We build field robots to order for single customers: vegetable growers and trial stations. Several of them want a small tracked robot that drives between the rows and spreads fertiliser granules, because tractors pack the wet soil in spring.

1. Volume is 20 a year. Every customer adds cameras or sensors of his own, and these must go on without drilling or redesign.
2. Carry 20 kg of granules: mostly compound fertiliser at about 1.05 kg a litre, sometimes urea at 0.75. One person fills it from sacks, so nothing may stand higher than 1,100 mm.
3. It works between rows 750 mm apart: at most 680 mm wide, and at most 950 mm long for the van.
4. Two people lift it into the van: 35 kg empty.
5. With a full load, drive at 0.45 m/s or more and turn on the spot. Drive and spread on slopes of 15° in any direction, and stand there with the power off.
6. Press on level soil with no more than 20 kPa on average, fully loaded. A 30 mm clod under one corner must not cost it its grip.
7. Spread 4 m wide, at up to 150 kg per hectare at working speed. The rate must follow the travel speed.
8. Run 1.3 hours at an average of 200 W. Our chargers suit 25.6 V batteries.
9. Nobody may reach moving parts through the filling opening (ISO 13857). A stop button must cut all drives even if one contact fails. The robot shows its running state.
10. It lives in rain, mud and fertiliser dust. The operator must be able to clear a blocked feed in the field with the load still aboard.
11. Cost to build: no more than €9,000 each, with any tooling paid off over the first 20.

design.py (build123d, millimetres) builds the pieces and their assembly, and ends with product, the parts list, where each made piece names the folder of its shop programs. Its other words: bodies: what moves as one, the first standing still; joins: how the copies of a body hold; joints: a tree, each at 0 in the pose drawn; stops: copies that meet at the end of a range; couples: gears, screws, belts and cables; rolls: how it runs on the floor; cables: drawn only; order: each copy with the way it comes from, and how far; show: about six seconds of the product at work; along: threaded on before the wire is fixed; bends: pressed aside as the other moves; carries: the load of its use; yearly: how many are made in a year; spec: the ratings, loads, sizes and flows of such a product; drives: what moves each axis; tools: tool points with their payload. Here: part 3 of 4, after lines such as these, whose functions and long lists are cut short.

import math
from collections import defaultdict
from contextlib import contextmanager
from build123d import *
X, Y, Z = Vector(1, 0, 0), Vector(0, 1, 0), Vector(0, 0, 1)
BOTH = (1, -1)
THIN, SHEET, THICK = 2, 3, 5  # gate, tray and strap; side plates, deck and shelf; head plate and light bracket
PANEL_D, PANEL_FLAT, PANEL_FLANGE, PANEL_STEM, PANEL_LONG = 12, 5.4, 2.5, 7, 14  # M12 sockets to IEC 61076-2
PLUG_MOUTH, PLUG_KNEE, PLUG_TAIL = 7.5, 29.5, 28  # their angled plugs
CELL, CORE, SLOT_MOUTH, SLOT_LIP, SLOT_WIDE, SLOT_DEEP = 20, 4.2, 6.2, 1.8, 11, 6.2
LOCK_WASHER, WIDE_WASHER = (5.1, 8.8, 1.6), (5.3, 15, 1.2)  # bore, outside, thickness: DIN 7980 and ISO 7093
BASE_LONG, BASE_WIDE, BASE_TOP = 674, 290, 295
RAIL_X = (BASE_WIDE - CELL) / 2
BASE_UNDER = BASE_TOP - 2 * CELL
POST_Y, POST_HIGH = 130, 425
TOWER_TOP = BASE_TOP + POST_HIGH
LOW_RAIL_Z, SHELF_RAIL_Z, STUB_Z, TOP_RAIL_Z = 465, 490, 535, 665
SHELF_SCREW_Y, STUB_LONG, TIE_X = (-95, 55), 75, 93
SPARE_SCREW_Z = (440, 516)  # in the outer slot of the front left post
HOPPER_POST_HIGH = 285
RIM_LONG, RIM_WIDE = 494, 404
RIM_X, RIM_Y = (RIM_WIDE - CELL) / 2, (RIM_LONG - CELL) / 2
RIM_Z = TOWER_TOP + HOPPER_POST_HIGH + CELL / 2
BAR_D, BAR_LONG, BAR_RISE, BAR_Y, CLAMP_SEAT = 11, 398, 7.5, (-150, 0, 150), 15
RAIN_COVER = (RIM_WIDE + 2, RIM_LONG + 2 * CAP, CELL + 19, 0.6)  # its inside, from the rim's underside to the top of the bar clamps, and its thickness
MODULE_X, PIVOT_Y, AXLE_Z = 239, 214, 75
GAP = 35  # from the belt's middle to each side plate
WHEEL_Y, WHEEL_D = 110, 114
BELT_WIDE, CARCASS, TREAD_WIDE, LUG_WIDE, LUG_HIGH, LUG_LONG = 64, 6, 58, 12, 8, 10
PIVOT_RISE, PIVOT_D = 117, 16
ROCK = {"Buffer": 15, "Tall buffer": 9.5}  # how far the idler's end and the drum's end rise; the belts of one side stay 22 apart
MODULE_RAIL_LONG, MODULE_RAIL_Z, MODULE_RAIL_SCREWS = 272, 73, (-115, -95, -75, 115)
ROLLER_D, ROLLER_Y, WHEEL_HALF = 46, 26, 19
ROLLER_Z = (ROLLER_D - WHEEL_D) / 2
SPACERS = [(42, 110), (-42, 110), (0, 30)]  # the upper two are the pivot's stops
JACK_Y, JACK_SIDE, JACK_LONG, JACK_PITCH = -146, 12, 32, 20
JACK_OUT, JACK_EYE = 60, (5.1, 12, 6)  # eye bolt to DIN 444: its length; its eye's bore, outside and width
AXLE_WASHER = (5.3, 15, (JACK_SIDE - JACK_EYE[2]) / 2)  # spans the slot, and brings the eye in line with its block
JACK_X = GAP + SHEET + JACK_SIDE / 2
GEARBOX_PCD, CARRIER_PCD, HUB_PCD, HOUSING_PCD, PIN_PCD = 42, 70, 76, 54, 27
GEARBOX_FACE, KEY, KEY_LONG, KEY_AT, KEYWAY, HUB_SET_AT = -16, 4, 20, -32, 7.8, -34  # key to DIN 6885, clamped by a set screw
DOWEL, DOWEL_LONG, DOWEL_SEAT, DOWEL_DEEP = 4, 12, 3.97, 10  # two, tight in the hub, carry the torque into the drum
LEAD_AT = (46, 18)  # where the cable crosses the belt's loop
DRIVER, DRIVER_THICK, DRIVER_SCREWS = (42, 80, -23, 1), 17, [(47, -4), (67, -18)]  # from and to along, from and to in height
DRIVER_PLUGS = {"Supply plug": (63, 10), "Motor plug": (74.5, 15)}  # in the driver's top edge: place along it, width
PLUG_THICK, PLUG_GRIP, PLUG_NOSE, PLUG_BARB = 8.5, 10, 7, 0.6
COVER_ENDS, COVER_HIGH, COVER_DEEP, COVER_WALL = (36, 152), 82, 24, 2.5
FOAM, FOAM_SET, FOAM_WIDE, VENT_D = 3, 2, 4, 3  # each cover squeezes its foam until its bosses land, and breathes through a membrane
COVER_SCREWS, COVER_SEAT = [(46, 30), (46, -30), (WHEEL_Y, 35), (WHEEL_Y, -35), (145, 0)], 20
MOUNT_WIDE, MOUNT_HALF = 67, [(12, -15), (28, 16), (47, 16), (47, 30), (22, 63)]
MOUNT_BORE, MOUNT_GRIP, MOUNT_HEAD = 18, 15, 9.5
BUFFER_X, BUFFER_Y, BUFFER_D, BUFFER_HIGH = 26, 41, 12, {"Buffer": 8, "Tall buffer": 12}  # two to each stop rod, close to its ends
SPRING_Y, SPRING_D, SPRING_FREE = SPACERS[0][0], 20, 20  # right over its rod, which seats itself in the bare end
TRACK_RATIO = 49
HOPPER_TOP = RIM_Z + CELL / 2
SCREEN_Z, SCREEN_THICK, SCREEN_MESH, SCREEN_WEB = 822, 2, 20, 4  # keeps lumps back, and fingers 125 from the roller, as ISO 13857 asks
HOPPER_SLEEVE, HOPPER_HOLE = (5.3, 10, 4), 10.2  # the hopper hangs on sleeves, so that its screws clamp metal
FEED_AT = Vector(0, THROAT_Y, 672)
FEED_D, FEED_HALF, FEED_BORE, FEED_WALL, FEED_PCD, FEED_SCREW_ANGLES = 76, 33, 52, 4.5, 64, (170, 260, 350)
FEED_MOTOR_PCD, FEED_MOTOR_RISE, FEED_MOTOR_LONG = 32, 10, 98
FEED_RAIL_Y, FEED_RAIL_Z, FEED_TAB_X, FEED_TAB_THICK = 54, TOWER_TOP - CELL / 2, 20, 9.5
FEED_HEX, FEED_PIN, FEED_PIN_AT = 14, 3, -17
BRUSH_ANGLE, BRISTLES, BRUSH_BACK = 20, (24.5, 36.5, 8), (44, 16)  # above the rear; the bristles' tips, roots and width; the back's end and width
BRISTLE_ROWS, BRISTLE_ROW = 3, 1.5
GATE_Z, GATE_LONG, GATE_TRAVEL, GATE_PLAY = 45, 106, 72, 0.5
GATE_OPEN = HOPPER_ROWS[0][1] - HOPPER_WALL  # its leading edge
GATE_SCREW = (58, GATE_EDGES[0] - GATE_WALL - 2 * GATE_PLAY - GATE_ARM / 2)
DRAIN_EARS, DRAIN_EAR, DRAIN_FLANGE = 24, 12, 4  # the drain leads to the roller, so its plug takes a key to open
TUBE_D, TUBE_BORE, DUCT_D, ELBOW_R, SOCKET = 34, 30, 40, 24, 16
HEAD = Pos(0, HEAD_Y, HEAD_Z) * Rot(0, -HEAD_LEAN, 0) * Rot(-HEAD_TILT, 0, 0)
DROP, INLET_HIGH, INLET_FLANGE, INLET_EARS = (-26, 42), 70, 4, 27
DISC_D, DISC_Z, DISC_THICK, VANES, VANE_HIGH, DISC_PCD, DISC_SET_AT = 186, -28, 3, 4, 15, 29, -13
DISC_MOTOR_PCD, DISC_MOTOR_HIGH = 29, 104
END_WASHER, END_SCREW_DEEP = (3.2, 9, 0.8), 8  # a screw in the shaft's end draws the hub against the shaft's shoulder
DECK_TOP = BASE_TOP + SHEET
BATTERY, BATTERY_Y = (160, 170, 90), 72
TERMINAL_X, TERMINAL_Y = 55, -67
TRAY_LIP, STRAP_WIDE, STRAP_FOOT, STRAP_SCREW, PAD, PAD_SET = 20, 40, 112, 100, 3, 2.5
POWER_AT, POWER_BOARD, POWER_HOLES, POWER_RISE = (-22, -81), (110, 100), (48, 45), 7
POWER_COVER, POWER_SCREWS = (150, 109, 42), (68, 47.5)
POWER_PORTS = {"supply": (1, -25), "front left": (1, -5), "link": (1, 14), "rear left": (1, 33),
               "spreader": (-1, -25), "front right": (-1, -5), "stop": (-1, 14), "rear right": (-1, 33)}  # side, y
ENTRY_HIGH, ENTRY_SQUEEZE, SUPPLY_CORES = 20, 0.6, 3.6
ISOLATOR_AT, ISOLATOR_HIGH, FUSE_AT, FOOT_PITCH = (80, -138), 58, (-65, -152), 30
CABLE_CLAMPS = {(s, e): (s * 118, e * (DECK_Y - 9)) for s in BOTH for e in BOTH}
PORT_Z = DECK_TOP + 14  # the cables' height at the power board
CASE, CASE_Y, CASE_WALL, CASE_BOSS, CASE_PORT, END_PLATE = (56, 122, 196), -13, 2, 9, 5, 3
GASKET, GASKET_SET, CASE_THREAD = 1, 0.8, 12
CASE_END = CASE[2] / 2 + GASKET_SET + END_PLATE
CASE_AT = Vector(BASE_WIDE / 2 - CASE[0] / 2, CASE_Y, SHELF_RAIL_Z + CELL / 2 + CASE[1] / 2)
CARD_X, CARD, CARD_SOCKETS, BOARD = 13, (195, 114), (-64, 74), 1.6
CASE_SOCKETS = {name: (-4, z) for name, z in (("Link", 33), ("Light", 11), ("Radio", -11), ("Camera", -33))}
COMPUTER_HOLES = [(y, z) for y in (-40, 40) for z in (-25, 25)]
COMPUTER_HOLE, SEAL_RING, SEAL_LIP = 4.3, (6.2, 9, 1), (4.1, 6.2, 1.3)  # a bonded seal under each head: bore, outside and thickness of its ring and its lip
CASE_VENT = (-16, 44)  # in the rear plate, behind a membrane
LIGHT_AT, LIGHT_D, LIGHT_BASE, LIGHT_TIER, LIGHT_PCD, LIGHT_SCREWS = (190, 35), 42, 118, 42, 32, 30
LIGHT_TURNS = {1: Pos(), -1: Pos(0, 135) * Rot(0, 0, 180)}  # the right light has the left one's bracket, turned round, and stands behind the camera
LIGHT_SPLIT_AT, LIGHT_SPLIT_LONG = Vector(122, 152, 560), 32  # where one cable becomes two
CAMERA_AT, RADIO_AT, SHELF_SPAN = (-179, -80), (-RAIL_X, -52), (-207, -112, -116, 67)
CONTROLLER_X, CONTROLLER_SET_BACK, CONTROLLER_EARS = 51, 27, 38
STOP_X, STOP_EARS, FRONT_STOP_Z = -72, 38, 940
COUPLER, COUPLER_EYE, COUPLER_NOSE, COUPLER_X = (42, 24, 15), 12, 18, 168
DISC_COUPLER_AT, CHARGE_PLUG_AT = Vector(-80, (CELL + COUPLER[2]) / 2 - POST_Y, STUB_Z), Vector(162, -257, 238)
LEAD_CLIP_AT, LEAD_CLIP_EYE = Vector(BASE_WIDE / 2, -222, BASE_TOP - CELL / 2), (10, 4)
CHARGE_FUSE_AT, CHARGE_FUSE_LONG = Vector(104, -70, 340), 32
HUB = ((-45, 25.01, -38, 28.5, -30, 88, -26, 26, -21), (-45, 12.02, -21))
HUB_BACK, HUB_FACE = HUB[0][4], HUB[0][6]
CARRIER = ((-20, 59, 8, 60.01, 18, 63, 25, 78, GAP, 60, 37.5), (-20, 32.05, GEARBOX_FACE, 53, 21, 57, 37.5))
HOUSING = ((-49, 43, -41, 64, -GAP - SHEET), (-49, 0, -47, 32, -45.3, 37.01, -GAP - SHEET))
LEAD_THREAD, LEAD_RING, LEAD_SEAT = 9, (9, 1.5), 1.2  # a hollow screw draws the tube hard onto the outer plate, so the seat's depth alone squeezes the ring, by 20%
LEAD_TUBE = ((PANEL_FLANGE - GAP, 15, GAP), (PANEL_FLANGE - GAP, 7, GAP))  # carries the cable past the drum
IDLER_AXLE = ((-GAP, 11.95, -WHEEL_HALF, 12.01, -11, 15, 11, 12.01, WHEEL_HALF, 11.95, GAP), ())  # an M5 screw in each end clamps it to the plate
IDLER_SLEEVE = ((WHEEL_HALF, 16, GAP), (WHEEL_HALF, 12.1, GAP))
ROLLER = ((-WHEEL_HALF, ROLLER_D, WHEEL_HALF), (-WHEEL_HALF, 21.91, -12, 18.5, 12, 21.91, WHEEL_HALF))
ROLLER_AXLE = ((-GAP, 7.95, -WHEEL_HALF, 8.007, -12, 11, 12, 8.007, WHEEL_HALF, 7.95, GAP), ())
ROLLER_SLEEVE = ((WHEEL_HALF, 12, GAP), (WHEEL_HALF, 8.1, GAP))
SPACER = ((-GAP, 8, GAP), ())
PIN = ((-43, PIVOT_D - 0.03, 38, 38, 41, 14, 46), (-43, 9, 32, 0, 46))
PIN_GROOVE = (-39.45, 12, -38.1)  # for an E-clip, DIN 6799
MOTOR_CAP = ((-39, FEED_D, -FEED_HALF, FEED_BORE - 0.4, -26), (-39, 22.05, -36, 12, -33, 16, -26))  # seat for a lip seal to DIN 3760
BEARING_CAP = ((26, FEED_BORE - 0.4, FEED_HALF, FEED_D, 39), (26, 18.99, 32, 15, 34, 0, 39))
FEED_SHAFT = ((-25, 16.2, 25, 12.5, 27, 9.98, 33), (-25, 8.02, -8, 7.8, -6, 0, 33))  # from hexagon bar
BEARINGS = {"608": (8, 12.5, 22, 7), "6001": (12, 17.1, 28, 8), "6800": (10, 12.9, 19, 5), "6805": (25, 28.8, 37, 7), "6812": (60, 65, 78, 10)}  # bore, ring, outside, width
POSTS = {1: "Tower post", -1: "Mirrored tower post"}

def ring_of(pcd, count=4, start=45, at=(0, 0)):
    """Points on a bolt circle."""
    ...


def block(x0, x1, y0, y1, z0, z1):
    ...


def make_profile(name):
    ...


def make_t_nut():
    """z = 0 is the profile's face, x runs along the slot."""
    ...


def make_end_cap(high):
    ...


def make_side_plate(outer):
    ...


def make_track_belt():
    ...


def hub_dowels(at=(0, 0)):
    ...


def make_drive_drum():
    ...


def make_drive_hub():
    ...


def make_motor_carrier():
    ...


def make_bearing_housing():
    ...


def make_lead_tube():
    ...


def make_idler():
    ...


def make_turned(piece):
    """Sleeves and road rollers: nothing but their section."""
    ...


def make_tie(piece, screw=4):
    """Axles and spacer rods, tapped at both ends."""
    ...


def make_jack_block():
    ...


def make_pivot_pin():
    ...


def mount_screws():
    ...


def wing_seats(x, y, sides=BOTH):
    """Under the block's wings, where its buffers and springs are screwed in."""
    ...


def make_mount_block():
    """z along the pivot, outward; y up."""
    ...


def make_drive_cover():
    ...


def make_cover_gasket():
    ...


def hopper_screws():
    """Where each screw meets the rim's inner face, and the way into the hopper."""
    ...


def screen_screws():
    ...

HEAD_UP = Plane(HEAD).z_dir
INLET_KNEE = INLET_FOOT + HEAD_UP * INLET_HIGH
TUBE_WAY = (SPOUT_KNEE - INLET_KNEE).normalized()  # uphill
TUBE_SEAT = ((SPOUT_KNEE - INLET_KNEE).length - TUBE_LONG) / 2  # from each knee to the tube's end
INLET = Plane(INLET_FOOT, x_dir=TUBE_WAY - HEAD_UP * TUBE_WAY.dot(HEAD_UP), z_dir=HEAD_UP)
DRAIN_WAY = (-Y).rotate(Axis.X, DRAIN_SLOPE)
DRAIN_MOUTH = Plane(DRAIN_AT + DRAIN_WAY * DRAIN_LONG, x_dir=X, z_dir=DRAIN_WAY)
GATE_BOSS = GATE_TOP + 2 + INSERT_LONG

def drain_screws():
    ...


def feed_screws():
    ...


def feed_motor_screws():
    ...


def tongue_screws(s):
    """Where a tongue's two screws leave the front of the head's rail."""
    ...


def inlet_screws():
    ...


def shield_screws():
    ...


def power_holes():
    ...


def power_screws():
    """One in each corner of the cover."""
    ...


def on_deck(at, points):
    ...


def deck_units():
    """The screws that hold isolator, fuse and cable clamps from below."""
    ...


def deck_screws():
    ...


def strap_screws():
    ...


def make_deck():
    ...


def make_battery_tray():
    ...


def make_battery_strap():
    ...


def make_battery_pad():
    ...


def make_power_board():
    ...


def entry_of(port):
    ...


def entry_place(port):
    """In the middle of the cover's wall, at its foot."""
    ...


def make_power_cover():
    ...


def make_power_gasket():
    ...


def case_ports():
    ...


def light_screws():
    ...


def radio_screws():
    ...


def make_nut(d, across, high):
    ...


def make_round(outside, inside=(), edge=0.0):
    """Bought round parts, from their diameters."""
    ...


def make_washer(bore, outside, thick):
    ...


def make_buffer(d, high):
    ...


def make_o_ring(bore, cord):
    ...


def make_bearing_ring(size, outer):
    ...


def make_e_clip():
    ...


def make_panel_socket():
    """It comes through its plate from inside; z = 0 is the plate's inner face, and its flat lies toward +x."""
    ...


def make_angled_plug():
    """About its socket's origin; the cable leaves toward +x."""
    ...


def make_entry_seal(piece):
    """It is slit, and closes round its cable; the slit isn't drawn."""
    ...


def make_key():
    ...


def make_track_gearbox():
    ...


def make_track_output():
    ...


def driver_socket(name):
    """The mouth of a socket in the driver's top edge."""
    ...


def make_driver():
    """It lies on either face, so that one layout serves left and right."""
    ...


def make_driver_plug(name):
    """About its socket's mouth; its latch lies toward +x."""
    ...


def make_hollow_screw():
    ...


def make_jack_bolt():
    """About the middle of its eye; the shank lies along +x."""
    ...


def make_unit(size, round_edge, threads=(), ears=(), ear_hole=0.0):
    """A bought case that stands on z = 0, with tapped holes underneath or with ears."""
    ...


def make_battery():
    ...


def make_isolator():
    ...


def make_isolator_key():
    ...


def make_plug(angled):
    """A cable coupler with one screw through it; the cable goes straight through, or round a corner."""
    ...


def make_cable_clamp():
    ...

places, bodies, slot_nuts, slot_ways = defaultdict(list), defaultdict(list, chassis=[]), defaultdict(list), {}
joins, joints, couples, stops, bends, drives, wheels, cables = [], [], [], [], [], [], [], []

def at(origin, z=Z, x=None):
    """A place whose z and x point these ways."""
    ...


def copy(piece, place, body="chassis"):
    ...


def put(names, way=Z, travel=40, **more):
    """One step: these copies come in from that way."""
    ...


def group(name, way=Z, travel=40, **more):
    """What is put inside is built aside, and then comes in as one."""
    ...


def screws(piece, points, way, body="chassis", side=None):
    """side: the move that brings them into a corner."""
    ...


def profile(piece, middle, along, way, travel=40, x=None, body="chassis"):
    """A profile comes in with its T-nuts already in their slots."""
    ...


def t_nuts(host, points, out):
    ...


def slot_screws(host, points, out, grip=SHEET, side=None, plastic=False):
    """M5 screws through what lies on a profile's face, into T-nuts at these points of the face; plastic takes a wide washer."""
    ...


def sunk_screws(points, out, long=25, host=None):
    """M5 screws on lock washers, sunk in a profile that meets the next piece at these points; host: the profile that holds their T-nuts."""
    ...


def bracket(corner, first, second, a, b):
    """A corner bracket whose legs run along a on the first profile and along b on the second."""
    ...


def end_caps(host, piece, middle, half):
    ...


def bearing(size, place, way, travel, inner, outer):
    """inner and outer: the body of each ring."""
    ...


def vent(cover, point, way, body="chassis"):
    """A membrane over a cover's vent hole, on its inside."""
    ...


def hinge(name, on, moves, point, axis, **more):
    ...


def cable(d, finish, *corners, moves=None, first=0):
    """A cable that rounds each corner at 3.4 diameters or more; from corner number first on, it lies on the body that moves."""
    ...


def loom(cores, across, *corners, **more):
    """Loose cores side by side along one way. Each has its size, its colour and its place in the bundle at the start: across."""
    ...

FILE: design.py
class Module:
    """One of the four track modules; side and end say where it stands."""

    def __init__(self, side, end):
        self.side, self.end = side, end
        self.name = f"{'rear' if end > 0 else 'front'} {'left' if side > 0 else 'right'}"
        self.body, self.out, self.along = self.name + " module", X * side, Y * -end
        self.pivot = self.point(0, 0, PIVOT_RISE)

    def point(self, x, y, z):
        return Vector(self.side * (MODULE_X + x), self.end * (PIVOT_Y - y), AXLE_Z + z)

    def axial(self, y, z, x=0, way=1):
        return at(self.point(x, y, z), self.out * way, self.along)

    def upright(self, x, z=0):
        return at(self.point(x, 0, z), self.along.cross(Z), self.along)

    def screws(self, piece, x, points, way, body=None):
        return screws(piece, [self.point(x, *p) for p in points], self.out * way, body or self.body)

    def wheel(self, name, pieces, size, y, z, **more):
        """An idler or road roller on its axle, with two bearings and two sleeves."""
        turning = f"{self.name} {name}"
        with group(turning, -self.out, 80, **more):
            wheel = put(copy(pieces[0], self.axial(y, z), turning))
            axle = copy(pieces[1], self.axial(y, z), self.body)
            for s in BOTH:
                rings = bearing(size, self.axial(y, z, s * (WHEEL_HALF - BEARINGS[size][3]), s), self.out * s, 50, self.body, turning)
                joins.extend([[rings[0], axle, "press"], [rings[1], wheel, "press"]])
                if s > 0:
                    put(axle, -self.out, 80)
            for s in BOTH:
                put(copy(pieces[2], self.axial(y, z, 0, s), self.body), self.out * s, 40)
        hinge(turning, self.body, turning, self.point(0, y, z), X)
        return wheel

    def drive(self):
        """Gearmotor, carrier, drum and hub."""
        turning, rotor, place, axle = self.name + " track", self.name + " rotor", self.axial(WHEEL_Y, 0), (WHEEL_Y, 0)
        with group(self.name + " drive", -self.out, 80):
            carrier = put(copy("Motor carrier", place, self.body))
            unit = {piece: copy("Track " + piece, place, body) for piece, body in (("gearbox", self.body), ("output", turning), ("stator", self.body), ("rotor", rotor), ("brake", self.body), ("encoder", self.body))}
            put(list(unit.values()), self.out, 90)
            self.screws("Button screw M4x10", CARRIER[0][0], ring_of(GEARBOX_PCD, at=axle), -1)
            put(copy("Key", place, turning), self.along, 40)
            drum = copy("Drive drum", place, turning)
            rings = bearing("6812", self.axial(*axle, CARRIER[0][2]), -self.out, 70, self.body, turning)
            put(drum, -self.out, 85)
            with group(self.name + " hub", -self.out, 30):
                hub = put(copy("Drive hub", place, turning))
                dowels = put([copy("Dowel", self.axial(*p, HUB_BACK), turning) for p in hub_dowels(axle)], self.out, 20)
            self.screws("Button screw M4x12", HUB_BACK, ring_of(HUB_PCD, at=axle), -1, turning)
            screws("Set screw M4x6", [self.point(HUB_SET_AT, WHEEL_Y + 3.5 + KEY + 6, 0)], self.along, turning)
            tail = bearing("6805", self.axial(*axle, HUB[0][0]), -self.out, 15, turning, self.body)
        joins.extend([[rings[0], carrier, "press"], [rings[1], drum, "press"], [hub, drum, "press"], [tail[0], hub, "press"], *[[dowel, hub, "press"] for dowel in dowels]])
        self.screws("Button screw M4x12", GAP + SHEET, ring_of(CARRIER_PCD, at=axle), 1)  # the carrier lies on flange sealant, whose film isn't drawn
        hinge(turning, self.body, turning, self.point(0, *axle), X)
        hinge(rotor, self.body, rotor, self.point(0, *axle), X)
        couples.append({"follows": rotor, "drive": turning, "ratio": TRACK_RATIO, "between": [unit["rotor"], unit["output"]], "unit": True})
        drives.append({"joint": turning, "by": [unit["stator"], unit["rotor"]], "rated": 9, "peak": 12, "speed": 500, "brake": True})
        wheels.append([turning, drum])
        return drum

    def side_plate(self, s):
        """A plate with its rail and jack block."""
        plate = put(copy("Outer plate" if s > 0 else "Inner plate", self.upright(s * (GAP + SHEET / 2)), self.body))
        if s < 0:
            for nut in put([copy("Clinch nut", self.axial(*p, -GAP), self.body) for p in ring_of(HOUSING_PCD, at=(WHEEL_Y, 0))], self.out, 15):
                joins.append([nut, plate, "press"])
        rail = profile("Module rail", self.point(s * (GAP + SHEET + CELL / 2), 0, MODULE_RAIL_Z), self.along, self.out * s, body=self.body)
        slot_screws(rail, [self.point(s * (GAP + SHEET), y, MODULE_RAIL_Z) for y in MODULE_RAIL_SCREWS], self.out * -s)
        put(copy("Jack block", self.upright(s * JACK_X) * Pos(JACK_Y, 0), self.body), self.out * s)
        self.screws("Button screw M4x12", s * GAP, [(JACK_Y, e * JACK_PITCH / 2) for e in BOTH], -s)

    def socket(self, z=0):
        """The frame of its socket, on the inner plate."""
        return at(self.point(-GAP - z, *LEAD_AT), -self.out, Z)

    def jack(self, s):
        """The eye bolt only draws the belt tight; the screw through its eye then clamps the axle to the plate, with 4 kN."""
        with group(f"{self.name} jack {s + 2}", self.along, 35):
            put(copy("Jack bolt", at(self.point(s * JACK_X, -WHEEL_Y, 0), self.out, -self.along), self.body))
            put(copy("Nut M5", at(self.point(s * JACK_X, JACK_Y + JACK_SIDE / 2, 0), self.along, Z), self.body), -self.along, 40)
        put(copy("Axle washer", self.axial(-WHEEL_Y, 0, s * (GAP + SHEET), s), self.body), Z, 20)
        self.screws("Button screw M5x20", s * (JACK_X + JACK_EYE[2] / 2), [(-WHEEL_Y, 0)], s)

    def driver(self):
        """The socket's cores come through the lead tube with their crimped contacts, which then click into the supply plug."""
        place = self.upright(GAP + SHEET + DRIVER_THICK / 2)
        driver = put(copy("Track driver", place, self.body), self.out)
        self.screws("Button screw M3x20", GAP + SHEET + DRIVER_THICK, DRIVER_SCREWS, 1)
        for name in DRIVER_PLUGS:
            joins.append([put(copy(name, place * driver_socket(name), self.body), Z, PLUG_NOSE + 3), driver, "snap"])

    def build(self):
        rollers = [(s * ROLLER_Y, ROLLER_Z) for s in BOTH]
        self.side_plate(1)
        drum = self.drive()
        followers = {"idler": self.wheel("idler", ("Idler", "Idler axle", "Idler sleeve"), "6001", -WHEEL_Y, 0)}
        self.jack(1)
        # The belt is endless: it goes on sideways with the idler right back, before the road rollers, and is drawn tight by the jack bolts; drawn tight and standing still
        belt = put(copy("Track belt", self.upright(0), self.body), in_place="wound")
        for k, p in enumerate(rollers, 1):
            followers[f"roller {k}"] = self.wheel(f"roller {k}", ("Road roller", "Roller axle", "Roller sleeve"), "608", *p, path=[Z * (LUG_HIGH + 2), self.out * -80])
        couples.extend({"follows": f"{self.name} {name}", "drive": self.name + " track", "between": [wheel, drum], "belt": belt} for name, wheel in followers.items())
        self.rods = put([copy("Spacer rod", self.axial(*p), self.body) for p in SPACERS], -self.out, 80)
        self.screws("Button screw M4x12", GAP + SHEET, SPACERS + rollers, 1)
        with group(self.name + " lead", -self.out, 80):
            put(copy("Lead tube", self.axial(*LEAD_AT), self.body))
            put(copy("Track socket", self.socket(), self.body), -self.out, 15)
            put(copy("Lead ring", self.axial(*LEAD_AT, GAP - LEAD_SEAT / 2), self.body), self.out, 10)
        put(copy("Hollow screw", self.axial(*LEAD_AT, GAP + SHEET), self.body), self.out, 20)
        with group(self.name + " inner side", -self.out, 40):
            self.side_plate(-1)
        self.screws("Button screw M4x12", -GAP - SHEET, SPACERS + rollers, -1)
        put(copy("Socket nut", self.socket(SHEET), self.body), -self.out, 20)
        put(copy("Bearing housing", self.axial(WHEEL_Y, 0), self.body), -self.out)  # last, so that it takes its place from the hub
        self.screws("Button screw M4x8", HOUSING[0][2], ring_of(HOUSING_PCD, at=(WHEEL_Y, 0)), -1)
        self.jack(-1)
        put([copy("Lock nut M5", at(self.point(s * JACK_X, JACK_Y - JACK_SIDE / 2, 0), -self.along, Z), self.body) for s in BOTH], -self.along, 45)
        self.driver()
        put(copy("Cover gasket", self.axial(0, 0, GAP + SHEET), self.body), self.out)
        rim = GAP + SHEET + FOAM_SET
        with group(self.name + " cover", self.out):
            vent(put(copy("Drive cover", self.axial(0, 0, rim), self.body)), self.point(rim + COVER_DEEP / 2, COVER_ENDS[0] + COVER_WALL, 0), self.along, self.body)
        self.screws("Button screw M3x25", rim + COVER_SEAT, COVER_SCREWS, 1)

    def mount(self, beam):
        """The block at the cross beam's end, then the module on its pin."""
        def under_wing(piece, x, y, s):
            return put([copy(piece, at(self.pivot + Vector(seat.Z, seat.X, seat.Y), -Z)) for seat in wing_seats(x, y, [s])], -Z, 15)

        kinds = {s: "Buffer" if s == self.end else "Tall buffer" for s in BOTH}
        with group(self.name + " mount", self.out):
            block = put(copy("Mount block", at(self.pivot, self.out, Y * self.side)))
            for s in BOTH:
                joins.append([put(copy("Pivot bush", self.axial(0, PIVOT_RISE, s * MOUNT_WIDE / 2, s)), self.out * s, 20), block, "press"])
            buffers = {s: under_wing(kinds[s], BUFFER_X, BUFFER_Y, s) for s in BOTH}
            springs = {s: under_wing("Centring spring", 0, SPRING_Y, s) for s in BOTH}
        screws("Cap screw M5x30", [self.point(MOUNT_GRIP - MOUNT_WIDE / 2, y, PIVOT_RISE + z) for y, z in mount_screws()], self.out)
        with group(self.body, -Z, 70):
            self.build()
        put(copy("Pivot pin", self.axial(0, PIVOT_RISE), self.body), self.out, 100)
        self.screws("Button screw M3x6", PIN[0][4], ring_of(PIN_PCD, at=(0, PIVOT_RISE)), 1)
        joins.append([put(copy("E-clip", at(self.point(PIN_GROOVE[0] + 0.025, 0, PIVOT_RISE), self.out, -self.along), self.body), self.along, 25), f"Pivot pin-{len(places['Pivot pin'])}", "snap"])
        # No catch or drive holds a pivot: the ground under the belt turns it against its springs
        hinge(self.name + " pivot", "chassis", self.body, self.pivot, X, range=[s * ROCK[kinds[s]] for s in (-1, 1)], holds_by="load")
        for s in BOTH:
            stop_rod = self.rods[s == self.end]
            stops.append({"joint": self.name + " pivot", "at": s * ROCK[kinds[s]], "between": [stop_rod, buffers[s][0]]})
            bends.extend([spring, stop_rod] for spring in springs[s])
        put(copy("Track plug", self.socket(), self.body), -self.out, 20)
        self.coupler = Vector(self.side * COUPLER_X, self.end * (PIVOT_Y + CELL + COUPLER[2] / 2), BASE_UNDER - 10)
        put(copy("Track coupler", at(self.coupler, Y * -self.side, self.out)), Y * self.end)
        slot_screws(beam, [self.coupler + self.out * 6 - Y * self.end * COUPLER[2] / 2], Y * self.end, COUPLER[2])


modules = [Module(side, end) for end in (-1, 1) for side in BOTH]


def build_base():
    middle, end_y = Z * (BASE_TOP - CELL), (BASE_LONG - CELL) / 2
    rails = {1: profile("Base side rail", middle + X * RAIL_X, -Y, Z)}
    for e in BOTH:
        profile("Base end rail", middle + Y * e * end_y, X, -X)
    rails[-1] = profile("Base side rail", middle - X * RAIL_X, -Y, -X, x=-X)
    for s in BOTH:
        sunk_screws([middle + Vector(s * (RAIL_X - CELL / 2), e * end_y, z) for e in BOTH for z in (-10, 10)], X * s)
        end_caps(rails[s], "End cap 20x40", middle + X * s * RAIL_X, BASE_LONG / 2)
    beams = {e: profile("Cross beam", (0, e * PIVOT_Y, BASE_UNDER - CELL), X, -Z) for e in BOTH}
    sides = {}
    for s in BOTH:
        sunk_screws([(s * RAIL_X, e * PIVOT_Y + y, BASE_UNDER) for e in BOTH for y in (-10, 10)], -Z, host=rails[s])
        sides[s] = profile("Side rail", (s * (RAIL_X + CELL), 0, BASE_UNDER + CELL / 2), -Y, Z)
        for e in BOTH:
            sunk_screws([(s * (RAIL_X + CELL), e * (PIVOT_Y - 10), BASE_UNDER)], Z, host=beams[e])
    return rails, beams, sides


def build_deck(rails):
    with group("deck", Z, 20):
        deck = put(copy("Deck", Pos(0, 0, BASE_TOP)))
        for name in put([copy("Standoff", Pos(*p, BASE_TOP)) for p in on_deck(POWER_AT, power_holes())], -Z, 15):
            joins.append([name, deck, "press"])
        for name in put([copy("Clinch nut", at((*p, BASE_TOP), -Z)) for p in on_deck(POWER_AT, power_screws())], -Z, 15):
            joins.append([name, deck, "press"])
        put([copy("Isolator", Pos(*ISOLATOR_AT, DECK_TOP)), copy("Isolator key", Pos(*ISOLATOR_AT, DECK_TOP))])
        put(copy("Main fuse", Pos(*FUSE_AT, DECK_TOP)))
        put([copy("Cable clamp", Pos(*p, DECK_TOP)) for p in CABLE_CLAMPS.values()])
        screws("Button screw M4x10", [(*p, BASE_TOP) for p in deck_units()], -Z)
        put(copy("Power board", Pos(*POWER_AT, DECK_TOP + POWER_RISE)))
        screws("Button screw M3x6", [(*p, DECK_TOP + POWER_RISE + BOARD) for p in on_deck(POWER_AT, power_holes())], Z)
        put(copy("Power gasket", Pos(*POWER_AT, DECK_TOP)))
        foot, (_, wide, high) = Pos(*POWER_AT, DECK_TOP + FOAM_SET), POWER_COVER
        with group("power cover", Z, 50):
            vent(put(copy("Power cover", foot)), (foot * Pos(0, wide / 2 - COVER_WALL, high / 2)).position, -Y)
            put([copy(entry_of(name), foot * entry_place(name)) for name in POWER_PORTS], -Z, 30)
        screws("Cap screw M4x50", [(foot * Pos(*p, high)).position for p in power_screws()], Z)
        put(copy("Battery tray", Pos(0, BATTERY_Y, DECK_TOP)))
        put(copy("Battery", Pos(0, BATTERY_Y, DECK_TOP + THIN)), Z, 60)
        with group("strap", Z, 110):
            strap = put(copy("Battery strap", Pos(0, BATTERY_Y, DECK_TOP + THIN)))
            joins.append([put(copy("Battery pad", Pos(0, BATTERY_Y, DECK_TOP + THIN + BATTERY[2] + PAD_SET - PAD)), -Z, 100), strap, "glue"])
        screws("Button screw M5x16", [(*p, DECK_TOP + 2 * THIN) for p in strap_screws()], Z)
        put([copy("Lock nut M5", at((*p, BASE_TOP), -Z)) for p in strap_screws()], -Z, 15)
    for s in BOTH:
        slot_screws(rails[s], [(x, y, BASE_TOP) for x, y in deck_screws() if x * s > 0], Z)


def case_socket(name, z=0):
    """The frame of one of the control box's sockets, on its rear plate."""
    x, high = CASE_SOCKETS[name]
    return at(CASE_AT + Vector(x, CASE_END - END_PLATE + z, high), Y, -X)


def build_control_box():
    """Every lead is plugged in from outside, so that the box comes off its rail with two screws and opens on the bench."""
    def case(x=0.0, y=0.0, z=0.0):
        return at(CASE_AT, -Y, X) * Pos(x, y, z)

    put(copy("Control case", case()))
    put(copy("Vision computer", at(CASE_AT - X * (CASE[0] / 2 - CASE_WALL), X, Y)), Y, 170)
    seats = [CASE_AT + Vector(-CASE[0] / 2, y, z) for y, z in COMPUTER_HOLES]
    for seat in seats:
        put([copy("Sealing washer", at(seat, -X)), copy("Sealing lip", at(seat + X * (SEAL_LIP[2] - SEAL_RING[2]) / 2, -X))], -X, 10)
    screws("Button screw M4x10", [seat - X * SEAL_RING[2] for seat in seats], -X)
    put(copy("Control board", at(CASE_AT + X * (CARD_X + BOARD / 2), -X, -Y)), Y, 210)
    put(copy("Case gasket", case(z=CASE[2] / 2)), -Y)
    put(copy("Case gasket", case(z=-CASE[2] / 2 - GASKET)), Y)
    put(copy("Case front plate", case(z=CASE_END - END_PLATE)), -Y)
    with group("rear plate", Y):
        vent(put(copy("Case rear plate", case(z=-CASE_END))), case(*CASE_VENT, END_PLATE - CASE_END).position, -Y)
        put([copy(name + " socket", case_socket(name)) for name in CASE_SOCKETS], -Y, 20)
        put([copy("Socket nut", case_socket(name, END_PLATE)) for name in CASE_SOCKETS], Y, 20)
    for e in BOTH:
        screws("Button screw M4x12", [CASE_AT + Vector(x, e * CASE_END, z) for x, z in case_ports()], Y * e)


def low_rail(e):
    rail = profile("Tower cross rail" if e > 0 else "Head rail", (0, e * POST_Y, LOW_RAIL_Z), X, Y * e)
    for s in BOTH:
        sunk_screws([(s * (RAIL_X - CELL / 2), e * POST_Y, LOW_RAIL_Z)], X * s)
    return rail


def build_tower(rails):
    """The cross rails go in from the top down, which leaves the driver a straight way to each bracket."""
    posts, inner, tops = {}, RAIL_X - CELL / 2, {}
    for s in BOTH:
        with group(f"tower side {s + 2}", Z, 30):
            with group(f"shelf {s + 2}"):
                shelf = profile("Shelf rail", (s * RAIL_X, 0, SHELF_RAIL_Z), Y, Z, x=-X)
                if s > 0:
                    with group("control box"):
                        build_control_box()
                    sunk_screws([(RAIL_X, y, SHELF_RAIL_Z + CELL / 2) for y in SHELF_SCREW_Y], -Z)
                else:
                    build_camera_shelf()
            for e in BOTH:
                posts[s, e] = profile(POSTS[s * e], (s * RAIL_X, e * POST_Y, BASE_TOP + POST_HIGH / 2), Z, Y * e, x=X * s)
                sunk_screws([(s * RAIL_X, e * (POST_Y - CELL / 2), SHELF_RAIL_Z)], Y * e)
            if s > 0:  # keeps the control box's rail from turning
                bracket((RAIL_X, POST_Y - CELL / 2, SHELF_RAIL_Z - CELL / 2), shelf, posts[s, 1], -Y, -Z)
        for e in BOTH:
            bracket((s * RAIL_X, e * (POST_Y + CELL / 2), BASE_TOP), rails[s], posts[s, e], Y * e, Z)
    put([copy(name + " plug", case_socket(name)) for name in CASE_SOCKETS], Y, 20)
    for e in BOTH:
        tops[e] = profile("Tower cross rail", (0, e * POST_Y, TOP_RAIL_Z), X, Y * e)
        for s in BOTH:
            bracket((s * inner, e * POST_Y, TOP_RAIL_Z - CELL / 2), tops[e], posts[s, e], X * -s, -Z)
    spares = [Vector(BASE_WIDE / 2, -POST_Y, z) for z in SPARE_SCREW_Z]
    t_nuts(posts[1, -1], spares, X)
    put([copy("Lock washer", at(p, X)) for p in spares], X, 10)
    screws("Button screw M5x6", [p + X * LOCK_WASHER[2] for p in spares], X)
    stub = profile("Stub rail", (STUB_LONG / 2 - inner, -POST_Y, STUB_Z), X, -Y)
    bracket((-inner, -POST_Y, STUB_Z - CELL / 2), stub, posts[-1, -1], X, -Z)
    low = low_rail(-1)
    for s in BOTH:  # these keep the head's rail from turning
        bracket((s * inner, -POST_Y, LOW_RAIL_Z - CELL / 2), low, posts[s, -1], X * -s, -Z)
    put(copy("Disc coupler", at(DISC_COUPLER_AT, Y, X)), Y)
    slot_screws(stub, [DISC_COUPLER_AT + Vector(6, -COUPLER[2] / 2, 0)], Y, COUPLER[2])
    put(copy("Spreader controller", Pos(CONTROLLER_X, CONTROLLER_SET_BACK - POST_Y, LOW_RAIL_Z + CELL / 2)), -Y, 90)
    slot_screws(low, [(CONTROLLER_X + s * CONTROLLER_EARS, -POST_Y, LOW_RAIL_Z + CELL / 2) for s in BOTH], Z)
    face = at((STOP_X, POST_Y + CELL / 2, TOP_RAIL_Z), Y, X)
    put([copy("Stop box", face), copy("Stop button", face)], Y)
    slot_screws(tops[1], [face.position + X * s * STOP_EARS for s in BOTH], Y)
    for piece, e in (("White tie", -1), ("Black tie", 1)):
        joins.append([put(copy(piece, at((e * TIE_X, e * POST_Y, TOP_RAIL_Z), X * e, Y * e)), in_place="tied"), tops[e], "tie"])
    return posts

def build_camera_shelf():
    top = SHELF_RAIL_Z + CELL / 2
    put(copy("Camera shelf", Pos(0, 0, top)))
    sunk_screws([(-RAIL_X, y, top) for y in SHELF_SCREW_Y], -Z, 30)
    put([copy("Lock nut M5", Pos(-RAIL_X, y, top + SHEET)) for y in SHELF_SCREW_Y])
    put(copy("Camera", Pos(*CAMERA_AT, top + SHEET)))
    screws("Button screw M4x10", [(*p, top) for p in on_deck(CAMERA_AT, ring_of(FOOT_PITCH, 2, 90))], -Z)
    put(copy("Radio receiver", Pos(*RADIO_AT, top + SHEET)))
    screws("Button screw M3x6", [(*p, top + 2 * SHEET) for p in radio_screws()], Z)


def build_feeder(rail):
    """The roller's top runs toward the rear, under the brush."""
    place, gate_at = at(FEED_AT, X, Y), FEED_AT + Z * GATE_Z

    def cap_screws(s, z):
        return [(place * Pos(*p, s * z)).position for p in feed_screws()]

    def drain(z=0):
        return [FEED_AT + DRAIN_MOUTH.from_local_coords((*p, z)) for p in drain_screws()]

    with group("feeder", path=[Z * -5, Y * -60]):
        housing = put(copy("Feeder housing", Pos(FEED_AT)))
        for way, points in [(X * s, cap_screws(s, FEED_HALF)) for s in BOTH] + [(Z, [FEED_AT + Vector(*GATE_SCREW, GATE_BOSS)]), (DRAIN_WAY, drain())]:
            joins.extend([insert, housing, "press"] for insert in put([copy("Insert", at(p, way)) for p in points], way, 15))
        with group("feed drive", -X, 100):
            cap = put(copy("Motor cap", place))
            joins.append([put(copy("Shaft seal", place * Pos(0, 0, MOTOR_CAP[1][4])), X, 15), cap, "press"])
            face = at(FEED_AT + X * MOTOR_CAP[0][0], -X, -Y)
            motor = put([copy("Feed motor", face), copy("Feed motor shaft", face, "roller")], -X)
            screws("Countersunk screw M4x20", [(place * Pos(*p, MOTOR_CAP[0][-1])).position for p in feed_motor_screws()], X)
            shaft = put(copy("Feed shaft", place, "roller"), X)
            joins.append([put(copy("Cross pin", at(FEED_AT + Vector(FEED_PIN_AT, 0, -FEED_HEX / 2)), "roller"), Z, 25), shaft, "press"])
        screws("Button screw M4x12", cap_screws(-1, -MOTOR_CAP[0][0]), -X)
        roller = put(copy("Metering roller", place, "roller"), X, 70)
        radius = place * Rot(0, 0, BRUSH_ANGLE)
        rows = [copy("Bristles", radius * row) for row in GridLocations(0, (BRISTLES[2] - BRISTLE_ROW) / (BRISTLE_ROWS - 1), 1, BRISTLE_ROWS).local_locations]
        back = put([copy("Brush back", radius), *rows], X, 70)[0]
        joins.extend([row, back, "glue"] for row in rows)
        bends.extend([row, roller] for row in rows)
        with group("bearing cap", X, 20):
            cap = put(copy("Bearing cap", place))
            joins.append([bearing("6800", place * Pos(0, 0, FEED_SHAFT[0][4]), -X, 15, "roller", "chassis")[1], cap, "press"])
        screws("Button screw M4x12", cap_screws(1, BEARING_CAP[0][-1]), X)
        gate = put(copy("Gate", Pos(gate_at + X * GATE_OPEN), "gate"), X, 40)
        thumb = put(copy("Thumb screw", at(gate_at + Vector(GATE_SCREW), -Z)), -Z, 20)
        put(copy("Drain plug", Pos(FEED_AT) * DRAIN_MOUTH.location), DRAIN_WAY, 20)
        screws("Button screw M4x10", drain(DRAIN_FLANGE), DRAIN_WAY)
    slot_screws(rail, [(s * FEED_TAB_X, FEED_RAIL_Y, FEED_RAIL_Z - CELL / 2) for s in BOTH], -Z, FEED_TAB_THICK, plastic=True)
    hinge("feed", "chassis", "roller", FEED_AT, -X)
    drives.append({"joint": "feed", "by": motor, "rated": 2, "peak": 4, "speed": 600})
    joints.append({"name": "gate", "type": "slide", "on": "chassis", "moves": "gate", "at": gate_at + X * GATE_OPEN, "axis": X, "range": [-GATE_TRAVEL, 0], "holds_by": [gate, thumb]})
    stops.extend({"joint": "gate", "at": end, "between": [gate, thumb]} for end in (-GATE_TRAVEL, 0))


def build_cradle(posts):
    cradles, uprights, under = {}, {}, RIM_Z - CELL / 2
    with group("cradle", Z, 200):
        rail = profile("Feeder rail", (0, FEED_RAIL_Y, FEED_RAIL_Z), X, Z)
        build_feeder(rail)
        for s in BOTH:
            cradles[s] = profile("Cradle rail", (s * RAIL_X, 0, TOWER_TOP + CELL / 2), Y, Z)
            sunk_screws([(s * RAIL_X, FEED_RAIL_Y, TOWER_TOP)], -Z, host=cradles[s])
    for s in BOTH:
        for e in BOTH:
            bracket((s * RAIL_X, e * (POST_Y + CELL / 2), TOWER_TOP), cradles[s], posts[s, e], Y * e, -Z)
    for s in BOTH:
        for e in BOTH:
            uprights[s, e] = profile("Hopper post", (s * RAIL_X, e * RIM_Y, TOWER_TOP + HOPPER_POST_HIGH / 2), Z, Y * e)
            bracket((s * RAIL_X, e * (RIM_Y - CELL / 2), TOWER_TOP + CELL), cradles[s], uprights[s, e], Y * -e, Z)
    rim = {}
    for e in BOTH:
        rim[0, e] = profile("Rim end rail", (0, e * RIM_Y, RIM_Z), X, Z)
        for s in BOTH:
            bracket((s * (RAIL_X - CELL / 2), e * RIM_Y, under), rim[0, e], uprights[s, e], X * -s, -Z)
    for s in BOTH:
        rim[s, 0] = profile("Rim side rail", (s * RIM_X, 0, RIM_Z), Y, X * s, x=X * s)
        sunk_screws([(s * (RIM_X - CELL / 2), e * RIM_Y, RIM_Z) for e in BOTH], X * s)
        end_caps(rim[s, 0], "End cap 20x20", Vector(s * RIM_X, 0, RIM_Z), RIM_LONG / 2)
    seats = [p + Z * SCREEN_Z for p in screen_screws()]
    with group("hopper", Z, 320):
        hopper = put(copy("Hopper", Pos()))
        for k, seat in enumerate(seats, 1):  # each lug is welded on with hot gas and a rod of the same plastic
            out = X * math.copysign(1, seat.X)
            with group(f"lug {k}", Z, 220):
                lug = put(copy("Screen lug", at(seat, out.cross(Z), out)))
                joins.extend([[put(copy("Screen insert", Pos(seat)), Z, 15), lug, "press"], [lug, hopper, "weld"]])
    for (s, e), rail in rim.items():
        way = Vector(-s, -e, 0)
        points = [p for p, w in hopper_screws() if w == way]
        put([copy("Hopper sleeve", at(p, way)) for p in points], way, 10)
        slot_screws(rail, points, way, HOPPER_SLEEVE[2], plastic=True)
    put(copy("Hopper screen", Pos(0, 0, SCREEN_Z)), Z, 220)
    screws("Button screw M4x10", [seat + Z * SCREEN_THICK for seat in seats], Z)
    for k, y in enumerate(BAR_Y, 1):
        with group(f"top bar {k}"):
            put(copy("Top bar", at((0, y, HOPPER_TOP + BAR_RISE), X, Y)))
            for s in BOTH:
                put(copy("Bar clamp", at((s * RIM_X, y, HOPPER_TOP), Z, X * s)), X * s, 25)
    for s in BOTH:
        slot_screws(rim[s, 0], [(s * RIM_X, y, HOPPER_TOP) for y in BAR_Y], Z, CLAMP_SEAT)
    face = at((-RAIL_X, -RIM_Y - CELL / 2, FRONT_STOP_Z), -Y, Z)
    put([copy("Stop box", face), copy("Stop button", face)], -Y)
    slot_screws(uprights[-1, -1], [face.position + Z * e * STOP_EARS for e in BOTH], -Y)
    return rim[-1, 0]


def build_head():
    """It is screwed on from behind, before the rear low rail goes in."""
    def points(spots, z):
        return [(HEAD * Pos(*p, z)).position for p in spots]

    with group("head", path=[TUBE_WAY * -(SOCKET + 4), Y * -200]):
        put(copy("Head plate", HEAD))
        put(copy("Head inlet", INLET.location), HEAD_UP)
        screws("Button screw M4x8", points(inlet_screws(), THICK + INLET_FLANGE), HEAD_UP)
        face = HEAD * Pos(0, 0, THICK)
        motor = put([copy("Disc motor", face), copy("Disc motor shaft", face, "disc")], HEAD_UP, 120)
        screws("Button screw M4x12", points(ring_of(DISC_MOTOR_PCD, 2, 0), 0), -HEAD_UP)
        put(copy("Disc hub", HEAD, "disc"), -HEAD_UP)
        put(copy("End washer", at(*points([(0, 0)], DISC_Z), -HEAD_UP), "disc"), -HEAD_UP, 10)
        screws("Button screw M3x6", points([(0, 0)], DISC_Z - END_WASHER[2]), -HEAD_UP, "disc")
        screws("Set screw M4x6", points([(2.5 + 6, 0)], DISC_SET_AT), Plane(HEAD).x_dir, "disc")
        put(copy("Shield", HEAD), -HEAD_UP)
        screws("Button screw M4x25", points(shield_screws(), -3), -HEAD_UP)
        put([copy("Lock nut M4", at(p, HEAD_UP)) for p in points(shield_screws(), THICK)], HEAD_UP, 15)
        put(copy("Disc", HEAD * Pos(0, 0, DISC_Z), "disc"), -HEAD_UP)
        screws("Button screw M4x8", points(ring_of(DISC_PCD, 3, 60), DISC_Z), -HEAD_UP, "disc")
        put(copy("Feed tube", at(INLET_KNEE + TUBE_WAY * TUBE_SEAT, TUBE_WAY)), TUBE_WAY)
    tongues = [p for s in BOTH for p in tongue_screws(s)]
    sunk_screws(tongues, Y, 30)
    put([copy("Lock nut M5", at(p - Y * THICK, -Y)) for p in tongues], -Y, 12)
    hinge("disc", "chassis", "disc", HEAD.position, HEAD_UP)
    drives.append({"joint": "disc", "by": motor, "rated": 0.2, "peak": 0.6, "speed": 9000})


def build_light(rail, side):
    top, turned = BASE_UNDER + CELL, LIGHT_TURNS[side]
    with group(f"stack light {side + 2}", X * side, 80):
        plate = put(copy("Light bracket", turned * Pos(0, 0, top)))
        joins.append([put(copy("Cable bush", turned * Pos(*LIGHT_AT, top)), -Z, 15), plate, "press"])
        foot = turned * Pos(*LIGHT_AT, top + THICK)
        tiers = [copy(f"Light {name}", foot * Pos(0, 0, LIGHT_BASE + k * LIGHT_TIER)) for k, name in enumerate(("clear", "blue", "green", "red", "cap"))]
        put([copy("Light base", foot), *tiers])
        screws("Button screw M4x12", [(turned * Pos(*p, top)).position for p in ring_of(LIGHT_PCD, 3, 0, LIGHT_AT)], -Z)
    slot_screws(rail, [(turned * Pos(*p, top)).position for p in light_screws()], Z, THICK)


def build_charge_lead(rail):
    put(copy("Charge fuse", at(CHARGE_FUSE_AT, Y)), Z, 30)
    put(copy("Charge plug", Pos(CHARGE_PLUG_AT)), -Y, 100)
    put(copy("Lead clip", at(LEAD_CLIP_AT, X, Y)), X)
    slot_screws(rail, [LEAD_CLIP_AT], X)


def build_rain_cover(rail):
    """Its right edge is screwed to the rim; the rest folds back for filling."""
    put(copy("Rain cover", Pos((RAIN_COVER[0] - RIM_WIDE) / 2, 0, RIM_Z - CELL / 2)), Z, 60)
    points, grip = [Vector(-RIM_WIDE / 2, y, RIM_Z) for y in BAR_Y], RAIN_COVER[3]
    for piece, thick in (("Wide washer", WIDE_WASHER[2]), ("Lock washer", LOCK_WASHER[2])):
        put([copy(piece, at(p - X * grip, -X)) for p in points], -X, 10)
        grip += thick
    slot_screws(rail, points, -X, grip)


def tidied(steps):
    """A profile without T-nuts is no group."""
    out, single = [], {}
    for step in steps:
        if "group" in step:
            inside = tidied(step["steps"])
            if len(inside) == 1:
                single["@" + step["group"]] = inside[0]["put"]
            else:
                out.append({"group": step["group"], "steps": inside})
        elif step["put"]:
            step = {**step, "put": single.get(step["put"][0], step["put"])}
            out.append({key: value for key, value in step.items() if not ("path" in step or "in_place" in step) or key not in ("from", "travel")})
    return out


base_rails, cross_beams, side_rails = build_base()
for module in modules:
    module.mount(cross_beams[module.end])
build_deck(base_rails)
right_rim = build_cradle(build_tower(base_rails))
build_head()
low_rail(1)
for s in BOTH:
    build_light(side_rails[s], s)
put(copy("Light junction", at(LIGHT_SPLIT_AT, -Z)), Y, 30)
build_charge_lead(base_rails[1])
build_rain_cover(right_rim)


# ---------------------------------------------------------------- cables

BLACK, RED, WHITE = "black rubber", "red plastic", "white plastic"
TRACK_CORES = [(1.8, RED, -0.9, -0.8), (1.8, BLACK, 0.9, -0.8), *[(1.2, WHITE, u, 0.8) for u in (-1.2, 0, 1.2)]]  # supply, 0.75 mm2; brake line and bus, 0.25


def port(name, x, shift=0.0):
    """From a plug on the power board straight out through the cover's seal, as far as x."""
    side, y = POWER_PORTS[name]
    y += POWER_AT[1] + shift
    return [*[(POWER_AT[0] + side * u, y, PORT_Z) for u in (POWER_BOARD[0] / 2, POWER_COVER[0] / 2 - 5)], (x, y, PORT_Z)]


def plug_tail(socket_place, long):
    """From an angled plug straight on."""
    return [(socket_place * Pos(PLUG_TAIL + u, 0, PLUG_KNEE)).position for u in (0, long)]


def lay_supply():
    plus, minus = (Vector(s * TERMINAL_X, BATTERY_Y + TERMINAL_Y, DECK_TOP + THIN + BATTERY[2] + 5) for s in (-1, 1))
    (x, y), (u, v) = FUSE_AT, ISOLATOR_AT
    cable(4.5, RED, plus - Y * 7, plus - Y * 50, (-108, -120, 385), (-118, -195, 365), (-104, -212, 310), (x, -205, 300), (x, y - 11, PORT_Z))
    cable(4.5, RED, (x + 28, y, PORT_Z), (u - 23, y, PORT_Z))
    cable(4.5, RED, *port("supply", u, SUPPLY_CORES), (u, v + 20, PORT_Z))
    cable(4.5, BLACK, *port("supply", 71, -SUPPLY_CORES), (71, -105, minus.Z), (minus.X, -50, minus.Z), minus - Y * 7)
    eye, fuse, face = LEAD_CLIP_AT + Vector(LEAD_CLIP_EYE[1], 0, LEAD_CLIP_EYE[0]), CHARGE_FUSE_AT, BATTERY_Y - BATTERY[1] / 2
    cable(4, RED, CHARGE_PLUG_AT - Z * 12, (CHARGE_PLUG_AT.X, CHARGE_PLUG_AT.Y, eye.Z), eye - Y * 14, eye + Y * 22, (140, -188, 322), (109, -175, 336), (109, -110, fuse.Z), fuse - Y * 16, fuse)
    cable(4, RED, fuse + Y * CHARGE_FUSE_LONG, fuse + Y * 82, (BATTERY[0] / 2, face + 25, fuse.Z))


def lay_track(module):
    s, e, body = module.side, module.end, module.body
    eye = module.coupler - module.out * COUPLER_EYE
    x, y = CABLE_CLAMPS[s, e]
    cable(6, BLACK, *port(module.name, x), (x, y + e * 7, PORT_Z), (x, e * 185, PORT_Z), (s * 55, eye.Y, 285), (s * 90, eye.Y, eye.Z), eye - module.out * COUPLER_NOSE)
    cable(6, BLACK, eye - Z * COUPLER_NOSE, eye - Z * 58, *plug_tail(module.socket(), 22)[::-1], moves=body, first=2)

    def covered(*corners):
        """Under the cover: each corner's height over the plate, and its place on it."""
        return [module.point(GAP + SHEET + high, y, z) for high, y, z in corners]

    (supply, _), (motor, _), back = *DRIVER_PLUGS.values(), DRIVER[3] + PLUG_GRIP
    stem = module.point(LEAD_TUBE[0][0] + PANEL_STEM, *LEAD_AT)
    loom(TRACK_CORES, module.along, stem, *covered((14, *LEAD_AT), (14, supply, 32), (DRIVER_THICK / 2, supply, back)), moves=body)  # the loop lets the plug come out
    cable(3.5, BLACK, *covered((5, motor, back), (5, motor, 25), (5, WHEEL_Y - 14, 24)), moves=body)
    for colour, high in ((RED, 10), (BLACK, 12)):
        cable(2, colour, *covered((high, motor, back), (high, motor, 21), (high, WHEEL_Y - 12, 16)), moves=body)
    cable(2, WHITE, *covered((14.5, motor, back), (15.5, motor, 24), (19.5, WHEEL_Y - 22, 17), (19.5, WHEEL_Y - 11.5, 6)), moves=body)


def lay_control():
    lead = {name: plug_tail(case_socket(name), long) for name, long in zip(CASE_SOCKETS, (30, 42, 52, 62))}
    loops = [(62, 168, 660), (92, 168, 745), (185, 165, 754), (203, 160, 668), (132, 156, 632)]
    cable(6.5, BLACK, *lead["Link"], *loops, (150, 208, 500), (150, 265, 380), (152, 215, 303), (152, 150, 312), *port("link", 152)[::-1])
    loops = [(60, 182, 590), (95, 182, 650), (100, 152, 745), (160, 150, 745), (162, 150, 680), (131, 145, 640)]
    cable(5, BLACK, *lead["Light"], *loops, LIGHT_SPLIT_AT)
    for s, corners in {1: [(119, 154, 400), (125, 0, 385)], -1: [(119, 152, 500), (-170, 160, 500)]}.items():
        tail = [(LIGHT_TURNS[s] * Pos(*p)).position for p in ((170, -18, 300), (174, -10, 235), (*LIGHT_AT, 235), (*LIGHT_AT, BASE_UNDER + CELL + THICK + 6))]
        cable(5, BLACK, LIGHT_SPLIT_AT + Vector(s * 3.2, 0, -LIGHT_SPLIT_LONG), *corners, *tail)
    rail = LOW_RAIL_Z + CELL / 2 + 3
    cable(4, BLACK, *lead["Radio"], (10, 134, rail), (-80, 134, rail), (RADIO_AT[0] + 8, 50, 540), (RADIO_AT[0] + 8, RADIO_AT[1] + 20, 540))
    cable(4, BLACK, *lead["Camera"], (10, 126, rail), (-95, 126, rail), (-116, 95, 512), (CAMERA_AT[0], 20, 520), (CAMERA_AT[0], CAMERA_AT[1] + 46, 520))
    card = CASE_AT.X + CARD_X - 3
    for name in CASE_SOCKETS:  # inside the box, each socket's short lead is plugged into the control board or the computer
        stem = (case_socket(name) * Pos(0, 0, -PANEL_FLANGE - PANEL_STEM)).position
        end = Vector(stem.X - 8, CASE_Y + 50, stem.Z + 5) if name == "Camera" else Vector(card, CASE_Y - CARD_SOCKETS[0], stem.Z)
        cable(3, BLACK, stem, stem - Y * 6, end + Y * 6, end)
    cable(4, BLACK, (105, CASE_Y - 50, CASE_AT.Z), (105, CASE_Y - 78, CASE_AT.Z), (card, CASE_Y - 78, CASE_AT.Z))
    box = Vector(STOP_X, POST_Y + CELL / 2 + 22, TOP_RAIL_Z - 29)
    cable(6, BLACK, *port("stop", -119), (-119, -15, 345), (-119, 146, 345), (-119, 146, 520), box - Z * 50, box)
    # from the rear stop button on to the front one, outside the right cradle rail
    start, beside, high = box + Vector(-29, 0, 29), -BASE_WIDE / 2 - 8, TOWER_TOP + CELL / 2
    front = Vector(beside, -RIM_Y - CELL / 2 - 22, FRONT_STOP_Z - 29)
    cable(6, BLACK, start, (beside, start.Y, start.Z), (beside, start.Y, high), (beside, front.Y, high), front)


def lay_spreader():
    side, y, low = CONTROLLER_X - 29, CONTROLLER_SET_BACK - POST_Y, LOW_RAIL_Z + CELL / 2
    eye = DISC_COUPLER_AT - X * COUPLER_EYE
    cable(6, BLACK, *port("spreader", -119), (-119, y, low + 15), (side, y, low + 15))
    cable(4.5, WHITE, (68, y - 35, low + 10), (68, -166, low + 10), (60, -166, 440), (28, -150, 440), (28, eye.Y, 448), (8, eye.Y, low + 10), (eye.X, eye.Y, low + 10), eye - Z * COUPLER_NOSE)
    cable(4.5, RED, eye + Z * COUPLER_NOSE, eye + Z * 42, (eye.X, -156, eye.Z + 24), *[(HEAD * Pos(x, 0, 70)).position for x in (-52, -22)])
    tail = FEED_AT + Vector(MOTOR_CAP[0][0] - FEED_MOTOR_LONG + 6, 0, FEED_MOTOR_RISE)
    cable(4, BLACK, (CONTROLLER_X - 8, y, low + 116), (CONTROLLER_X - 8, y, 622), (-45, y, 622), (-100, y, 672), tail - Y * 55, tail - Y * 21)


lay_supply()
for module in modules:
    lay_track(module)
lay_control()
lay_spreader()


def copies(piece, shape):
    return [place * shape for place in places[piece]]


if __name__ == "__main__":
    assembly = Compound(children=[
        *copies("Base side rail", make_profile("Base side rail")),  # Base side rail
        *copies("Base end rail", make_profile("Base end rail")),  # Base end rail
        *copies("Lock washer", make_washer(*LOCK_WASHER)),  # Lock washer
        *copies("End cap 20x40", make_end_cap(2)),  # End cap 20x40
        *copies("Cross beam", make_profile("Cross beam")),  # Cross beam
        *copies("T-nut", make_t_nut()),  # T-nut
        *copies("Side rail", make_profile("Side rail")),  # Side rail
        *copies("Mount block", make_mount_block()),  # Mount block
        *copies("Pivot bush", make_round((-11, MOUNT_BORE + 0.04, 0, 24, 1), (-11, PIVOT_D + 0.04, 1))),  # Pivot bush
        *copies("Buffer", make_buffer(BUFFER_D, BUFFER_HIGH["Buffer"])),  # Buffer
        *copies("Tall buffer", make_buffer(BUFFER_D, BUFFER_HIGH["Tall buffer"])),  # Tall buffer
        *copies("Centring spring", make_buffer(SPRING_D, SPRING_FREE)),  # Centring spring
        *copies("Outer plate", make_side_plate(True)),  # Outer plate
        *copies("Module rail", make_profile("Module rail")),  # Module rail
        *copies("Jack block", make_jack_block()),  # Jack block
        *copies("Lead tube", make_lead_tube()),  # Lead tube
        *copies("Lead ring", make_o_ring(*LEAD_RING)),  # Lead ring
        *copies("Hollow screw", make_hollow_screw()),  # Hollow screw
        *copies("Track socket", make_panel_socket()),  # Track socket
        *copies("Socket nut", make_nut(PANEL_D, 15, 3)),  # Socket nut
        *copies("Track plug", make_angled_plug()),  # Track plug
        *copies("Motor carrier", make_motor_carrier()),  # Motor carrier
        *copies("Track gearbox", make_track_gearbox()),  # Track gearbox
        *copies("Track output", make_track_output()),  # Track output
        *copies("Track stator", make_round((22, 56, 46), (22, 6.06, 25, 37, 43, 6.06, 46), 0.5)),  # Track stator
        *copies("Track rotor", make_round((-1.5, 6, 25.2, 36, 42.8, 6, 58))),  # Track rotor
        *copies("Track brake", make_round((46, 40, 55), (46, 6.2, 55), 0.5)),  # Track brake
        *copies("Track encoder", make_round((55, 26, 60), (55, 7, 58.5, 0, 60), 0.5)),  # Track encoder
        *copies("Key", make_key()),  # Key
        *copies("Drive drum", make_drive_drum()),  # Drive drum
        *copies("Bearing 6812 inner ring", make_bearing_ring("6812", False)),  # Bearing 6812 inner ring
        *copies("Bearing 6812 outer ring", make_bearing_ring("6812", True)),  # Bearing 6812 outer ring
        *copies("Drive hub", make_drive_hub()),  # Drive hub
        *copies("Dowel", make_round((0, DOWEL, DOWEL_LONG), edge=0.4)),  # Dowel
        *copies("Bearing 6805 inner ring", make_bearing_ring("6805", False)),  # Bearing 6805 inner ring
        *copies("Bearing 6805 outer ring", make_bearing_ring("6805", True)),  # Bearing 6805 outer ring
        *copies("Idler", make_idler()),  # Idler
        *copies("Idler axle", make_tie(IDLER_AXLE, 5)),  # Idler axle
        *copies("Axle washer", make_washer(*AXLE_WASHER)),  # Axle washer
        *copies("Jack bolt", make_jack_bolt()),  # Jack bolt
        *copies("Bearing 6001 inner ring", make_bearing_ring("6001", False)),  # Bearing 6001 inner ring
        *copies("Bearing 6001 outer ring", make_bearing_ring("6001", True)),  # Bearing 6001 outer ring
        *copies("Idler sleeve", make_turned(IDLER_SLEEVE)),  # Idler sleeve
        *copies("Road roller", make_turned(ROLLER)),  # Road roller
        *copies("Roller axle", make_tie(ROLLER_AXLE)),  # Roller axle
        *copies("Bearing 608 inner ring", make_bearing_ring("608", False)),  # Bearing 608 inner ring
        *copies("Bearing 608 outer ring", make_bearing_ring("608", True)),  # Bearing 608 outer ring
        *copies("Roller sleeve", make_turned(ROLLER_SLEEVE)),  # Roller sleeve
        *copies("Spacer rod", make_tie(SPACER)),  # Spacer rod
        *copies("Track belt", make_track_belt()),  # Track belt
        *copies("Inner plate", make_side_plate(False)),  # Inner plate
        *copies("Bearing housing", make_bearing_housing()),  # Bearing housing
        *copies("Track driver", make_driver()),  # Track driver
        *copies("Supply plug", make_driver_plug("Supply plug")),  # Supply plug
        *copies("Motor plug", make_driver_plug("Motor plug")),  # Motor plug
        *copies("Cover gasket", make_cover_gasket()),  # Cover gasket
        *copies("Drive cover", make_drive_cover()),  # Drive cover
        *copies("Vent patch", make_round((0, 10, 0.3))),  # Vent patch
        *copies("Pivot pin", make_pivot_pin()),  # Pivot pin
        *copies("E-clip", make_e_clip()),  # E-clip
        *copies("Track coupler", make_plug(True)),  # Track coupler
        *copies("Deck", make_deck()),  # Deck
        *copies("Standoff", make_round((0, 4.2, 10), (0, 3, 10))),  # Standoff
        *copies("Clinch nut", make_round((-0.9, 5.4, 0, 7.9, 2), (-0.9, 4, 2))),  # Clinch nut
        *copies("Isolator", make_isolator()),  # Isolator
        *copies("Isolator key", make_isolator_key()),  # Isolator key
        *copies("Main fuse", make_unit((56, 22, 26), 6, ring_of(FOOT_PITCH, 2, 0))),  # Main fuse
        *copies("Cable clamp", make_cable_clamp()),  # Cable clamp
        *copies("Power board", make_power_board()),  # Power board
        *copies("Power cover", make_power_cover()),  # Power cover
        *copies("Power gasket", make_power_gasket()),  # Power gasket
        *copies("Entry seal", make_entry_seal("Entry seal")),  # Entry seal
        *copies("Twin entry seal", make_entry_seal("Twin entry seal")),  # Twin entry seal
        *copies("Battery tray", make_battery_tray()),  # Battery tray
        *copies("Battery", make_battery()),  # Battery
        *copies("Battery strap", make_battery_strap()),  # Battery strap
        *copies("Battery pad", make_battery_pad()),  # Battery pad
        *copies("Shelf rail", make_profile("Shelf rail")),  # Shelf rail
